To: Design
Subject: Oval vacuum suction cup 8 x 30, M6

Machine builders and small electronics shops who buy from our catalogue need to pick up circuit boards and other long, narrow work with a pick-and-place robot. We want an oval flat suction cup, lip 8 x 30 mm, sold ready to mount. Plan on 5,000 a year.

**The work.** It offers a smooth flat of 10 x 32 mm. The cup lifts 0.35 kg level at -60 kPa, with a safety factor of about 4 on the theoretical force, reckoned on the lip's outline as catalogues do. Supply runs from -40 to -80 kPa. Work may lie askew by 5 degrees across the cup and 1.5 degrees along it. The robot may press with 5 N at most. Thin boards must not be drawn up into the cup.

**The holder.** It has an M6 x 1 port, class 6H, 6.5 mm deep, in a flat face 9.5 mm across. The port has no seal of its own and takes 2 N m of tightening. Holders stand in rows at 12 mm pitch, so the cup may be at most 10 mm wide, and a tool can reach it only from the work's side. The cup may add 18 mm below the holder and weigh 6 g. Its central air passage must be at least 2.5 mm clear, for quick release.

**Fitting and use.** The user must be able to line the oval up with the work wherever the thread stops. After that it must keep its direction against a twist of 0.1 N m, as when a board is nudged against a stop. Worn rubber is sold as a spare and is changed by hand, without tools, on the machine. The rubber must stay on under a pull of 20 N. Use is indoors, 5 to 40 °C, with a film of machine oil about.

**Making it.** We have a general machine shop and presses for rubber and plastics, with regular suppliers for castings, sheet work, surface finishing, springs, seals and fasteners.

## Design

**Holding force from a narrow strip**

The lip's outline encloses 22 x 8 mm plus a circle of 8 mm, which is 226 mm². At -60 kPa that gives 13.6 N, and 0.35 kg weighs 3.43 N, so the factor is 3.95. A round 8 mm cup encloses 50 mm² and gives 3.0 N; I would need five in a row. The oval is the right shape, and the problems lie in its long straight sides.

How much must the lip give? Work askew by 5 degrees rises 8 x tan 5° = 0.70 mm across the cup, and 1.5 degrees along it rises 30 x tan 1.5° = 0.79 mm. A lip travel of 1 mm covers either. Bellows would give more, but they add height and let the work sway, so I choose one plain skirt.

The skirt leans out at about 42 degrees from a waist 4.7 mm wide. Its wall is 0.75 mm, about the least that our moulding will fill, and thins to a 0.25 mm edge. If it swings about its root as a stiff link, 1 mm of travel spreads it by about 0.7 mm a side, to 9.4 x 31.4 mm. That stays on the 10 x 32 mm flat if it lands centred.

Outside air pushes the long sides inward. A hollow waist would leave them as tall free walls, so I keep the waist solid above a roof 1.5 mm over the work. Eight cleats, 0.5 mm high, stand on that roof. They stop the work after 1 mm, hold back thin boards, and leave an air way on both sides to the ends of the oval.

The rubber is nitrile, for the oil, at about 55 Shore A.

**Turning the oval after the thread has stopped**

A thread stops where it likes, and an oval cares. A fixed stud with a locknut is the obvious answer, but an M6 nut is over 11 mm across its corners and the limit is 10. Spanner flats fail too, with 2 or 3 mm between neighbours. A swivel that stays free would let a nudged board turn the cup. I want one that turns at fitting and locks when the stud is tightened, with the tool coming up through the air port.

So the stud is a hollow screw with its head at the bottom, captive in a round collar. A 3 mm hexagon key passes the cup's 3.4 mm port and the frame's 3.5 mm bore into a socket in the head. The frame's neck is narrower than an M6 thread, so the stud goes in from above, head first, and a seat ring is pressed in over it. Tightening draws head, ring and seal washer up against the holder. The frame hangs on the ring, outside the clamp, and carries only the work.

The clamp at 2 N m sizes the metal. With friction at 0.15, thread and head take 0.16 + 0.46 + 0.51 = 1.13 N mm per newton, so the clamp is 2,000 / 1.13 = 1,770 N. With 0.10 it is about 2,480 N, and I size for that.

- The head bears on 12.5 mm² of the ring: 2,480 / 12.5 = 198 MPa, against about 240 for 6061-T6.
- The thread relief, 4.7 mm outside and 2.6 inside, has 12 mm²: 206 MPa of pull, 233 with the twist. Aluminium would have almost nothing in hand. Half-hard C360 brass yields at about 310 MPa and cuts freely, so the stud is brass, nickel plated.

The turned lengths leave 0.2 mm of end play under the head, and the 5.9 mm shank runs in a 6 mm bore, so pressing the ring in cannot seize the swivel. Before clamping, something must keep the oval where the fitter puts it. The washer's rubber lip grips the relief, and the end of the thread bends it by 0.15 mm. That drag has only a 2.5 g cup and frame to hold.

Once tight, each face of the ring resists about 1,770 x 0.15 x 3.4 mm = 0.9 N m. The weaker joint is the press fit between ring and collar. Its interference is 0.013 to 0.043 mm. At the loosest I get 11.4 MPa on 37.7 mm², which at a friction of 0.2 holds 86 N and 0.32 N m; the work asks 20 N and 0.1 N m. At the tightest the collar's hoop stress is about 215 MPa, which with 39 MPa of contact pressure makes an equivalent stress of about 237. That is only just under yield, so both diameters are held to grade 7 and masked from the anodising. It isn't enough: a clamp of 2,480 N swells the ring by about 0.005 mm, which takes the collar to about 265 MPa. Both diameters must go to grade 6, with less nominal interference; that isn't in the model yet.

**Keeping the air out**

The M6 thread carries load but does not seal. I buy a 9 x 1 mm washer with a stainless core and nitrile on both faces. Where it is clamped only 0.05 mm of rubber lies on each side, so the steel is the stop. A plain rubber washer would be crushed at this load. Both ends of the gap round the shank lie inside the vacuum, so it needs no seal. The press fit shuts the collar, and the rubber's grip shuts the foot. There are no hoses or cables on the cup: air goes up through the stud into the holder.

**Rubber that comes off by hand, but not by itself**

Bonding would hold best, but it rules out spares. I use a barbed foot. An oval neck, 9 x 4.5 mm, ends in a foot of 10.7 x 5.7 mm with a 30 degree lead-in. The rubber pocket is 0.2 mm a side smaller than the foot, so it is stretched round it and seals. The throat is also 0.2 mm a side tight on the neck's width, but 0.1 mm longer than the neck: a throat stretched lengthwise would bow the lip. Under the foot I leave 0.4 mm, so that it can be pushed past the throat and snap in. The oval, and two flats on the flange above it, key the cup against turning.

Oil decides how far the foot stands out. With a barb of 0.5 mm in a body 7 mm wide I estimate a hold of 30 N dry, but an oil film in the joint, or soft rubber with an oversize pocket, may let it slip just below 20 N. So the barb is 0.6 mm and the body 8 mm wide. To pass the foot, the throat must open by 0.8 mm a side instead of 0.7, and the wall that resists is 1.95 mm instead of 1.45. Taking the force as proportional to both, it grows by 1.14 x 1.34 = 1.53, to about 46 N dry and nearly 30 N oiled. The price is a harder push by hand, about 38 N dry instead of 25.

A foot as long as the cup would support the ends, but the frame could no longer come from small round bar. With the short one, 9.4 mm of rubber overhangs at each end. Its share of a limp load is about 1.1 N. Taking the body as 8 x 5.7 mm and E as 3 MPa, it sags 1.1 x 9.4³ / (8 x 3 x 123) = 0.3 mm, within the lip's travel.

**Making and fitting 5,000**

Stud, ring and frame are turned from bar; the frame then has its flats, neck and foot milled. A casting would still need the precise bore and the 0.5 mm neck walls machined. The cup is compression moulded. Its waist is undercut, so the middle plate is split; the pocket is stripped warm off its core. The mould parts at the top face and at the upper edge of the lip's rim, which keeps flash off the sealing land.

Assembly: stud into collar, ring pressed down to its shoulder with the collar supported from below, washer wound down over the thread, cup pushed on. In service the old rubber peels off and the hardware stays in the holder.

**Against the memo**

- Lip 8 x 30, on a 10 x 32 flat: not shown yet. The cup must land within 0.3 mm of the flat's middle, less the moulding tolerance, since it spreads to about 9.4 x 31.4 when pressed. The spread has to be measured, and the buyer asked how closely the robot places the cup.
- 0.35 kg at a factor of about 4: met on the outline, 3.95. The lip draws inward under load, so I expect real release at -60 kPa near 7 N, about twice the payload. To be tested, also at -40 and -80 kPa.
- Askew work: the lip's 1 mm covers either tilt alone. Both at once ask about 1.3 mm, and the body's rubber must bend for the rest. To be tested.
- Press force of 5 N: I estimate 3 N for the full 1 mm. To be tested.
- Thin boards: cleats stop them at 1 mm. To be tested.
- Holder: met, but for the collar's press fit. 4.5 mm of thread enters the 6.5 mm port, the washer is 9 mm on a 9.5 mm face, and stud and ring carry 2 N m. The key's corners may bed into the brass socket a little; that is to be tested.
- Width 10 mm: met, 9 mm at collar and washer, 9.4 at the pressed lip.
- Tool from the work's side: met, the key is under 3.4 mm across its corners and the port is 3.4 mm.
- Below the holder: met, 15.4 mm. Mass: met, about 4.3 g by estimate.
- Air passage: met, 2.6 mm at the narrowest.
- Lining up: the oval turns all round. As the key tightens, the head drags the ring with up to 0.9 N m, which the washer's face and the fitter's hand must hold; that the oval doesn't creep is to be tested. Twist of 0.1 N m: met in the metal at 0.32 when freshly tightened; the rubber on its foot is to be tested.
- Rubber changed by hand: a push of about 38 N dry by estimate, less when wetted. To be tested.
- Pull of 20 N: I estimate about 46 N dry, and nearly 30 N with an oil film in the joint or with soft rubber and an oversize pocket. To be tested, dry and oiled; it must hold 20 N oiled before release.
- Oil and indoor temperatures: met by nitrile, which stands mineral oil and roughly -30 to 100 °C.

Two trade-offs remain. The washer's film settles, so the stud needs one check after the first day. Stud and ring give only about 0.01 mm under the clamp, against 0.1 mm of film, so the twist held after settling is still open. It must be measured before release; if it is under 0.1 N m, the core must be bare where it is clamped. And a pocket moulded too small bows the lip, so the mould's core is checked on first samples.

design.py (build123d, millimetres) builds the pieces and their assembly, and ends with product, the parts list, where each made piece names the folder of its shop programs. Its other words: bodies: what moves as one, the first standing still; joins: how the copies of a body hold; joints: a tree, each at 0 in the pose drawn; holds_by: the pair that keeps a setting, or hand, or load; order: each copy with the way it comes from, and how far; show: about six seconds of the product at work; stands: false if it is held, hung or bolted down; mounted: what a wall, door or bench holds; flexes: a piece that bends as the hinge; part_of: the larger machine; carries: the load of its use; yearly: how many are made in a year; spec: the ratings, loads, sizes and flows of such a product; lead: screwed in along its way; tools: tool points with their payload; tolerances: datums, sizes and fits that matter, by piece.

FILE: design.py
"""Oval flat vacuum cup 8 x 30 in nitrile rubber, on a frame that swivels about a hollow M6 stud.

The stud's turned head lies captive in the frame's collar, under a seat ring that is pressed in.
The fitter holds the oval in line with the work and tightens the stud with a key through the cup's port.
The head then clamps the seat ring and the seal washer's steel core against the holder.
"""

from math import atan, ceil, cos, radians, tan

from build123d import *


# Cup: z = 0 is the face of the work
LIP_WIDTH = 8
LIP_LENGTH = 30
LIP_RIM = 0.25
LIP_HEIGHT = 2.1
LIP_LAND = 0.25  # the flat that meets the work
LIP_BEVEL_WIDTH = 1.05  # the lip thins to its rim over this width
LIP_BEVEL_HEIGHT = 0.3
WAIST_WIDTH = 4.7
WAIST_TOP = 3
WAIST_BLEND = 0.4
BODY_WIDTH = 8  # its walls hold the throat shut behind the foot, oiled too
BODY_LENGTH = 29.5
BODY_BOTTOM = 3.3
BODY_ROUND = 0.4
CUP_HEIGHT = 9
SKIRT_WALL = 0.75
SKIRT_LEAN = atan((LIP_WIDTH - WAIST_WIDTH) / 2 / (LIP_HEIGHT - LIP_RIM))
ROOF_HEIGHT = 1.5  # the waist above it is solid, and keeps the long lips from folding in under vacuum
ROOF_WIDTH = LIP_WIDTH - 2 * ((ROOF_HEIGHT - LIP_RIM) * tan(SKIRT_LEAN) + SKIRT_WALL / cos(SKIRT_LEAN))
ROOF_ROUND = 0.5
PORT_D = 3.4  # passes the air and the corners of the hexagon key
CLEATS = 4  # on each side of the port
CLEAT_FIRST = 3.5
CLEAT_PITCH = 2.5
CLEAT_LENGTH = 1.8
CLEAT_WIDTH = 1.4
CLEAT_HEIGHT = 0.5  # leaves the lip 1 of travel
CLEAT_DRAFT = 5
GRIP = 0.2  # the pocket is so much a side smaller than the foot and the neck's width: it is stretched round the foot, and seals there
SEAM = 0.1  # the gap round the ends of the flange
THROAT_CHAMFER = 0.3  # leads the foot in
OVERTRAVEL = 0.4  # room under the foot, so that it can be pushed past the throat and snaps in

# Frame: z = 0 is the underside of its collar
COLLAR_D = 9
COLLAR_HEIGHT = 4
COLLAR_CHAMFER = 0.2
COLLAR_BORE = 7.5  # H7, for the seat ring and the stud's head
COLLAR_FLOOR = 0.6
EDGE_BREAK = 0.1  # at the mouths of the collar's and the ring's bores
FLANGE_D = 10
FLANGE_HEIGHT = 0.7
FLANGE_PROUD = 0.2
FLATS = 5.7
NECK_HEIGHT = 2.6
NECK_LENGTH = 9  # just clear of the throat's ends, so that the body stays straight and the lip flat
BARB = 0.6  # the foot stands out so far beside the neck
FOOT_LENGTH = 10.7
FOOT_LAND = 0.4
FOOT_LEAD_HEIGHT = 1
FOOT_LEAD_ANGLE = 30
KEY_BORE = 3.5  # passes the air and the hexagon key
KEY_BORE_CHAMFER = 0.2
NECK_WIDTH = FLATS - 2 * BARB
FOOT_LEAD = FOOT_LEAD_HEIGHT * tan(radians(FOOT_LEAD_ANGLE))
FOOT_HEIGHT = FOOT_LAND + FOOT_LEAD_HEIGHT
FOOT_TOP = -FLANGE_HEIGHT - NECK_HEIGHT
FOOT_BOTTOM = FOOT_TOP - FOOT_HEIGHT

# Seat ring, the dark spacer under the seal washer: z = 0 is its shoulder on the collar
RING_D = 8.3
RING_FACE_D = 8
RING_HEIGHT = 1.2
RING_BORE = 6  # reamed H7: it passes the thread and runs on the shank
SPIGOT_D = COLLAR_BORE + 0.035  # press fit H7/u7, which is airtight and holds 90 N at its loosest
SPIGOT_LENGTH = 2
SPIGOT_LEAD_HEIGHT = 0.3
SPIGOT_LEAD_ANGLE = 15
SPIGOT_LEAD = SPIGOT_LEAD_HEIGHT * tan(radians(SPIGOT_LEAD_ANGLE))

# Seal washer: z = 0 is its underside
WASHER_D = 9
WASHER_FACE_D = 8.8
WASHER_THICK = 1
WASHER_ROUND = 0.1
WASHER_RIM = 0.3  # the core's bright edge
WASHER_FILM = 0.05  # all the rubber that lies on each face of the core where it is clamped: the steel is the stop
WASHER_CORE_BORE = 6.1
WASHER_BORE = 4.6  # the rubber lip winds on over the thread and grips its relief
WASHER_LIP = 0.3
WASHER_SQUEEZE = 0.15  # the thread's end bends the lip so far: the drag keeps the oval where it is put until it is clamped

# Stud: z = 0 is level with the seat ring's top. Its thread is M6 x 1 to ISO 965, class 6g
THREAD_SIZE = 6
PITCH = 1
CREST_D = 5.9
ROOT_D = 4.75
ROOT_FLAT = 0.2
THREAD_ANGLE = 60
STUD_TIP = 5.5
TIP_D = 4.7
RELIEF_D = 4.7
RELIEF_BOTTOM = -0.2
AIR_BORE = 2.6
COUNTERSINK_D = 3.6
SHANK_D = RING_BORE - 0.1  # running fit
HEAD_D = COLLAR_BORE - 0.1
HEAD_HEIGHT = 1.2  # leaves 0.2 of end play over the collar's floor
HEAD_FILLET = 0.1
HEAD_CHAMFER = 0.3
DRILL_POINT = 118
SOCKET_AF = 3.03  # for a 3 mm hexagon key to ISO 2936
SOCKET_DEPTH = 3.7
SOCKET_PILOT = 3  # under the flats, so that they are whole
SOCKET_MOUTH = 3.6
CHIP_ROOM = 0.3
THREAD_START = (WASHER_THICK + WASHER_LIP) / 2 - WASHER_SQUEEZE
THREAD_LENGTH = STUD_TIP - THREAD_START
RUN_OUT = (CREST_D - RELIEF_D) / 2 * tan(radians(THREAD_ANGLE / 2))
SHANK_TOP = RELIEF_BOTTOM - (SHANK_D - RELIEF_D) / 2
HEAD_TOP = -RING_HEIGHT - SPIGOT_LENGTH
HEAD_BOTTOM = HEAD_TOP - HEAD_HEIGHT
TIP_CHAMFER = (CREST_D - TIP_D) / 2

# Places in the product
FRAME_Z = CUP_HEIGHT + FLANGE_PROUD
POCKET_FLOOR = FRAME_Z + FOOT_BOTTOM - OVERTRAVEL
RING_Z = FRAME_Z + COLLAR_HEIGHT
STUD_Z = RING_Z + RING_HEIGHT
STUD_TURN = -90
HEIGHT = STUD_Z + STUD_TIP

# Ratings: the lip encloses 226 mm2, which holds 13.6 N at -0.6 bar and 18.1 N at -0.8 bar
VACUUM_BAR = -0.8
PAYLOAD_KG = 0.35  # a level lift at -0.6 bar, with a safety factor of 4
PULL_OFF_NEWTONS = 20
CLAMP_NEWTONS = 1800  # from 2 N m on the key, the most for fitting, at a friction of 0.15
LIP_TILT = 5

UPWARD = (Align.CENTER, Align.CENTER, Align.MIN)
DOWNWARD = (Align.CENTER, Align.CENTER, Align.MAX)


def oval(half_section, straight):
    """The solid that a half section in the YZ plane gives along two straight sides and two round ends."""
    with BuildPart() as solid:
        extrude(half_section, amount=straight / 2, both=True)
        revolve(half_section.moved(Pos(straight / 2)), Axis((straight / 2, 0, 0), (0, 0, -1)), 180)
        add(solid.part.rotate(Axis.Z, 180))
    return solid.part


def make_cup():
    """Lip, waist and body in one moulding, with a pocket whose throat snaps in behind the frame's foot all round."""
    with BuildSketch(Plane.YZ) as skirt:
        Polygon((0, ROOF_HEIGHT), (ROOF_WIDTH / 2, ROOF_HEIGHT), (LIP_WIDTH / 2 - LIP_BEVEL_WIDTH, LIP_BEVEL_HEIGHT),
                (LIP_WIDTH / 2 - LIP_LAND, 0), (LIP_WIDTH / 2, 0), (LIP_WIDTH / 2, LIP_RIM),
                (WAIST_WIDTH / 2, LIP_HEIGHT), (WAIST_WIDTH / 2, WAIST_TOP), (0, WAIST_TOP), align=None)
        fillet(skirt.vertices().sort_by_distance((ROOF_WIDTH / 2, ROOF_HEIGHT))[0], ROOF_ROUND)
        fillet(skirt.vertices().sort_by_distance((WAIST_WIDTH / 2, LIP_HEIGHT))[0], WAIST_BLEND)
    with BuildSketch(Plane.YZ) as body:
        Polygon((0, WAIST_TOP), (WAIST_WIDTH / 2, WAIST_TOP), (BODY_WIDTH / 2, BODY_BOTTOM),
                (BODY_WIDTH / 2, CUP_HEIGHT), (0, CUP_HEIGHT), align=None)
        fillet(body.vertices().sort_by_distance((BODY_WIDTH / 2, BODY_BOTTOM))[0], BODY_ROUND)
    throat, groove = NECK_WIDTH / 2 - GRIP, FLATS / 2 - GRIP
    throat_top, throat_bottom = FRAME_Z - FLANGE_HEIGHT, FRAME_Z + FOOT_TOP
    with BuildSketch(Plane.YZ) as pocket:
        Polygon((0, POCKET_FLOOR), (groove - FOOT_LEAD, POCKET_FLOOR), (groove, POCKET_FLOOR + FOOT_LEAD_HEIGHT),
                (groove, throat_bottom), (throat, throat_bottom), (throat, throat_top - THROAT_CHAMFER),
                (throat + THROAT_CHAMFER, throat_top), (0, throat_top), align=None)
    with BuildPart() as cup:
        add(oval(skirt.sketch, LIP_LENGTH - LIP_WIDTH))
        add(oval(body.sketch, BODY_LENGTH - BODY_WIDTH))
        # Cleats: the down stop, with an air way on both sides
        with BuildSketch(Plane.XY.offset(ROOF_HEIGHT)):
            with Locations([(side * (CLEAT_FIRST + k * CLEAT_PITCH), 0) for side in (-1, 1) for k in range(CLEATS)]):
                SlotOverall(CLEAT_LENGTH, CLEAT_WIDTH, rotation=90)
        extrude(amount=-CLEAT_HEIGHT, taper=CLEAT_DRAFT)
        # Recess for the frame's flange
        with BuildSketch(Plane.XY.offset(FRAME_Z)):
            Circle(FLANGE_D / 2 + SEAM)
            Rectangle(BODY_LENGTH, 2 * groove, mode=Mode.INTERSECT)
        extrude(amount=-FLANGE_HEIGHT, mode=Mode.SUBTRACT)
        # Throat for the neck, and groove for the foot
        add(oval(pocket.sketch, FOOT_LENGTH - FLATS), mode=Mode.SUBTRACT)
        # Air port
        Cylinder(PORT_D / 2, POCKET_FLOOR, align=UPWARD, mode=Mode.SUBTRACT)
    return cup.part


def make_frame():
    """The black collar, on an oval neck and barbed foot that carry the cup and key it against turning."""
    with BuildPart() as frame:
        # Flange, with its two flats
        Cylinder(FLANGE_D / 2, FLANGE_HEIGHT, align=DOWNWARD)
        Box(FLANGE_D, FLATS, FLANGE_HEIGHT, align=DOWNWARD, mode=Mode.INTERSECT)
        # Neck
        with BuildSketch(Plane.XY.offset(FOOT_TOP)):
            SlotOverall(NECK_LENGTH, NECK_WIDTH)
        extrude(amount=NECK_HEIGHT)
        # Foot, with its lead-in
        with BuildSketch(Plane.XY.offset(FOOT_TOP)):
            SlotOverall(FOOT_LENGTH, FLATS)
        extrude(amount=-FOOT_LAND)
        extrude(frame.faces().sort_by(Axis.Z)[0], amount=FOOT_LEAD_HEIGHT, taper=FOOT_LEAD_ANGLE)
        # Collar
        Cylinder(COLLAR_D / 2, COLLAR_HEIGHT, align=UPWARD)
        chamfer(frame.edges().group_by(Axis.Z)[-1], COLLAR_CHAMFER)
        # Bore for the stud's head and the seat ring
        with Locations((0, 0, COLLAR_HEIGHT)):
            CounterSinkHole(COLLAR_BORE / 2, COLLAR_BORE / 2 + EDGE_BREAK, COLLAR_HEIGHT - COLLAR_FLOOR, counter_sink_angle=90)
        # Way for the air and the key
        with Locations(Plane((0, 0, FOOT_BOTTOM), z_dir=(0, 0, -1))):
            CounterSinkHole(KEY_BORE / 2, KEY_BORE / 2 + KEY_BORE_CHAMFER, counter_sink_angle=90)
    return frame.part


def make_seat_ring():
    """It shuts the stud's head in the collar, and carries the whole clamp straight from the head to the washer's core."""
    with BuildPart() as ring:
        with BuildSketch(Plane.XZ) as section:
            with BuildLine():
                side = ThreePointArc((RING_FACE_D / 2, 0), (RING_D / 2, RING_HEIGHT / 2), (RING_FACE_D / 2, RING_HEIGHT))
                Polyline(side @ 1, (RING_BORE / 2, RING_HEIGHT), (RING_BORE / 2, -SPIGOT_LENGTH), (SPIGOT_D / 2 - SPIGOT_LEAD, -SPIGOT_LENGTH),
                         (SPIGOT_D / 2, SPIGOT_LEAD_HEIGHT - SPIGOT_LENGTH), (SPIGOT_D / 2, 0), side @ 0)
            make_face()
            chamfer(section.vertices().group_by(Axis.X)[0], EDGE_BREAK)
        revolve(axis=Axis.Z)
    return ring.part


def thread_groove():
    """One right-handed turn of the thread's groove, from z = 0 on the +X side."""
    mouth = ROOT_FLAT / 2 + (THREAD_SIZE - ROOT_D) / 2 * tan(radians(THREAD_ANGLE / 2))
    with BuildPart() as groove:
        with BuildLine() as path:
            Helix(PITCH, PITCH, ROOT_D / 2)
        with BuildSketch(Plane.XZ):
            Polygon((ROOT_D / 2, -ROOT_FLAT / 2), (THREAD_SIZE / 2, -mouth), (THREAD_SIZE / 2, mouth), (ROOT_D / 2, ROOT_FLAT / 2), align=None)
        sweep(path=path.line, is_frenet=True)
    return groove.part


def make_stud():
    """The hollow screw: thread, relief, shank and head in one turned piece, with a hexagon socket under the head."""
    groove = thread_groove()
    with BuildPart() as stud:
        # Thread and its relief
        with BuildSketch(Plane.XZ):
            Polygon((0, RELIEF_BOTTOM), (RELIEF_D / 2, RELIEF_BOTTOM), (RELIEF_D / 2, THREAD_START), (CREST_D / 2, THREAD_START + RUN_OUT),
                    (CREST_D / 2, STUD_TIP - TIP_CHAMFER), (TIP_D / 2, STUD_TIP), (0, STUD_TIP), align=None)
        revolve(axis=Axis.Z)
        for turn in range(ceil(THREAD_LENGTH / PITCH) + 2):
            with Locations((0, 0, STUD_TIP - turn * PITCH)):
                add(groove, mode=Mode.SUBTRACT)
        # Shank and head
        with BuildSketch(Plane.XZ) as section:
            Polygon((0, HEAD_BOTTOM), (HEAD_D / 2, HEAD_BOTTOM), (HEAD_D / 2, HEAD_TOP), (SHANK_D / 2, HEAD_TOP),
                    (SHANK_D / 2, SHANK_TOP), (RELIEF_D / 2, RELIEF_BOTTOM), (0, RELIEF_BOTTOM), align=None)
            fillet(section.vertices().sort_by_distance((SHANK_D / 2, HEAD_TOP))[0], HEAD_FILLET)
            chamfer(section.vertices().sort_by_distance((HEAD_D / 2, HEAD_BOTTOM))[0], HEAD_CHAMFER)
        revolve(axis=Axis.Z)
        # Air passage
        with Locations((0, 0, STUD_TIP)):
            CounterSinkHole(AIR_BORE / 2, COUNTERSINK_D / 2, counter_sink_angle=90)
        # Socket for the key: pilot hole with its drill point, then the hexagon
        with Locations(Plane((0, 0, HEAD_BOTTOM), z_dir=(0, 0, -1))):
            CounterSinkHole(SOCKET_PILOT / 2, SOCKET_MOUTH / 2, SOCKET_DEPTH + CHIP_ROOM, counter_sink_angle=90)
        with Locations((0, 0, HEAD_BOTTOM + SOCKET_DEPTH + CHIP_ROOM)):
            Cone(SOCKET_PILOT / 2, 0, SOCKET_PILOT / 2 / tan(radians(DRILL_POINT / 2)), align=UPWARD, mode=Mode.SUBTRACT)
        with BuildSketch(Plane.XY.offset(HEAD_BOTTOM)):
            RegularPolygon(SOCKET_AF / 2, 6, major_radius=False)
        extrude(amount=SOCKET_DEPTH, mode=Mode.SUBTRACT)
    return stud.part


def make_washer_core():
    """The seal washer's steel core: thick over the seat ring, and coined thin to the bright edge between the rubber faces."""
    with BuildPart() as core:
        with BuildSketch(Plane.XZ.shift_origin((0, 0, WASHER_THICK / 2))):
            Polygon((WASHER_CORE_BORE / 2, 0), (WASHER_D / 2, 0), (WASHER_D / 2, WASHER_RIM / 2), (WASHER_FACE_D / 2, WASHER_RIM / 2),
                    (RING_FACE_D / 2, WASHER_THICK / 2 - WASHER_FILM), (WASHER_CORE_BORE / 2, WASHER_THICK / 2 - WASHER_FILM), align=None)
            mirror(about=Plane.XZ)
        revolve(axis=Axis.Z)
    return core.part


def make_washer_rubber():
    """The seal washer's two bonded faces, joined in the core's bore by a tapered lip."""
    core = make_washer_core()
    with BuildPart() as rubber:
        with BuildSketch(Plane.XZ.shift_origin((0, 0, WASHER_THICK / 2))) as section:
            Polygon((WASHER_BORE / 2, 0), (WASHER_FACE_D / 2, 0), (WASHER_FACE_D / 2, WASHER_THICK / 2),
                    (CREST_D / 2, WASHER_THICK / 2), (WASHER_BORE / 2, WASHER_LIP / 2), align=None)
            mirror(about=Plane.XZ)
            fillet(section.vertices().group_by(Axis.X)[-1], WASHER_ROUND)
        revolve(axis=Axis.Z)
        add(core, mode=Mode.SUBTRACT)
    return rubber.part


if __name__ == "__main__":
    assembly = Compound(children=[
        Location((0, 0, STUD_Z), (0, 0, STUD_TURN)) * make_stud(),  # Stud-1
        Location((0, 0, STUD_Z)) * make_washer_core(),  # Seal washer core-1
        Location((0, 0, STUD_Z)) * make_washer_rubber(),  # Seal washer rubber-1
        Location((0, 0, RING_Z)) * make_seat_ring(),  # Seat ring-1
        Location((0, 0, FRAME_Z)) * make_frame(),  # Frame-1
        Location((0, 0, 0)) * make_cup(),  # Suction cup-1
    ])

SEAL_WASHER = "M6 seal washer 9 x 1, stainless core faced with NBR"
ABOVE = [0, 0, 1]
BELOW = [0, 0, -1]

product = {
    "name": "Oval vacuum suction cup 8 x 30, M6",
    "yearly": 5000,
    "pieces": {
        "Stud": {"folder": "stud", "material": "brass C360", "finish": "nickel",
                 "threads": [{"male": True, "d": THREAD_SIZE, "pitch": PITCH, "from": [0, 0, THREAD_START], "to": [0, 0, STUD_TIP]}]},
        # Core and rubber are one bonded washer
        "Seal washer core": {"bought": SEAL_WASHER, "material": "stainless steel 304", "finish": "stainless steel", "grams": 0.2},
        "Seal washer rubber": {"bought": SEAL_WASHER, "material": "rubber NBR", "finish": "#2b2b35 rubber", "grams": 0.02},
        "Seat ring": {"folder": "seat_ring", "material": "aluminium 6061-T6", "finish": "#121218 anodised"},
        "Frame": {"folder": "frame", "material": "aluminium 6061-T6", "finish": "#1f2130 anodised"},
        "Suction cup": {"folder": "cup", "material": "rubber NBR", "finish": "#27313b rubber"},
    },
    "bodies": {
        "stud": ["Stud-1", "Seal washer core-1", "Seal washer rubber-1"],
        "frame": ["Frame-1", "Seat ring-1"],
        "cup": ["Suction cup-1"],
    },
    "joins": [
        ["Seat ring-1", "Frame-1", "press"],
        # The cup goes on with a straight push of about 38 N dry or 15 N wetted, and stays on up to a pull of about 46 N dry or nearly 30 N oiled
        ["Suction cup-1", "Frame-1", "snap"],
    ],
    "joints": [
        # It turns only at fitting, against the washer's drag. Once tight, the stud's head clamps the ring with over 1 N m,
        # and the press fit holds the frame with 0.3 N m or more; the lip slides on the work at 0.1 N m
        {"name": "align", "type": "hinge", "on": "stud", "moves": "frame", "at": [0, 0, STUD_Z], "axis": [0, 0, 1],
         "holds_by": ["Seal washer rubber-1", "Seat ring-1"]},
        # The rubber from the foot down to the lip bends, so that the lip follows work that lies askew.
        # It also tilts 2 degrees each way about Y, and the lip gives 1 along Z until the cleats meet the work
        {"name": "lip tilt", "type": "hinge", "on": "frame", "moves": "cup", "at": [0, 0, POCKET_FLOOR], "axis": [1, 0, 0],
         "range": [-LIP_TILT, LIP_TILT], "flexes": "Suction cup-1"},
    ],
    "order": [
        {"put": ["Frame-1"]},
        {"put": ["Stud-1"], "from": ABOVE, "travel": 6},
        {"put": ["Seat ring-1"], "from": ABOVE, "travel": 11},
        {"put": ["Seal washer core-1", "Seal washer rubber-1"], "from": ABOVE, "travel": 8, "lead": PITCH, "at": [0, 0, STUD_Z]},
        {"put": ["Suction cup-1"], "from": BELOW, "travel": 8},
    ],
    "show": [
        {"move": {"align": 180}, "seconds": 2},
        {"move": {"align": 90}, "seconds": 1},
        {"move": {"lip tilt": LIP_TILT}, "seconds": 0.6},
        {"move": {"lip tilt": -LIP_TILT}, "seconds": 1},
        {"move": {"lip tilt": 0}, "seconds": 0.6},
        {"move": {"align": 0}, "seconds": 1},
    ],
    "tools": [{"on": "Suction cup-1", "at": [0, 0, 0], "payload_kg": PAYLOAD_KG}],
    "carries": [{"on": ["Suction cup-1"], "newtons": PULL_OFF_NEWTONS}],
    "spec": {
        "size": [LIP_LENGTH, COLLAR_D, HEIGHT],
        "grams": 4.3,
        "loads": [{"on": "Seat ring-1", "newtons": CLAMP_NEWTONS, "way": [0, 0, -1], "at": [0, 0, STUD_Z]}],
        "mates": [["Stud-1", "M6"]],
        "flows": [{"of": "air", "bar": VACUUM_BAR, "in": [0, 0, ROOF_HEIGHT - CLEAT_HEIGHT], "out": [0, 0, HEIGHT - PITCH], "bore": 2.5}],
    },
    "tolerances": {
        "Frame": {"general": "ISO 2768-fK", "datums": [[(COLLAR_BORE + COLLAR_D) / 4, 0, COLLAR_HEIGHT], [0, 0, COLLAR_HEIGHT / 2]],
                  "features": [{"at": [0, 0, COLLAR_HEIGHT / 2], "d": COLLAR_BORE, "size": "H7", "ra": 0.8}]},
        "Seat ring": {"general": "ISO 2768-fK", "datums": [[(RING_BORE + SPIGOT_D) / 4, 0, -SPIGOT_LENGTH], [SPIGOT_D / 2, 0, -SPIGOT_LENGTH / 2]],
                      "features": [{"at": [SPIGOT_D / 2, 0, -SPIGOT_LENGTH / 2], "size": "js7", "ra": 0.8},
                                   {"at": [0, 0, 0], "d": RING_BORE, "size": "H7", "ra": 1.6}]},
        "Stud": {"general": "ISO 2768-fK", "datums": [[(SHANK_D + HEAD_D) / 4, 0, HEAD_TOP], [SHANK_D / 2, 0, HEAD_TOP / 2]],
                 "features": [{"at": [SHANK_D / 2, 0, HEAD_TOP / 2], "size": "h9", "ra": 0.8}]},
    },
    "stands": False,
    # The stud screws four turns into the machine's holder, whose face bears on the washer; it is taken as fixed
    "mounted": ["Stud-1"],
    "part_of": "pick-and-place robot",
}
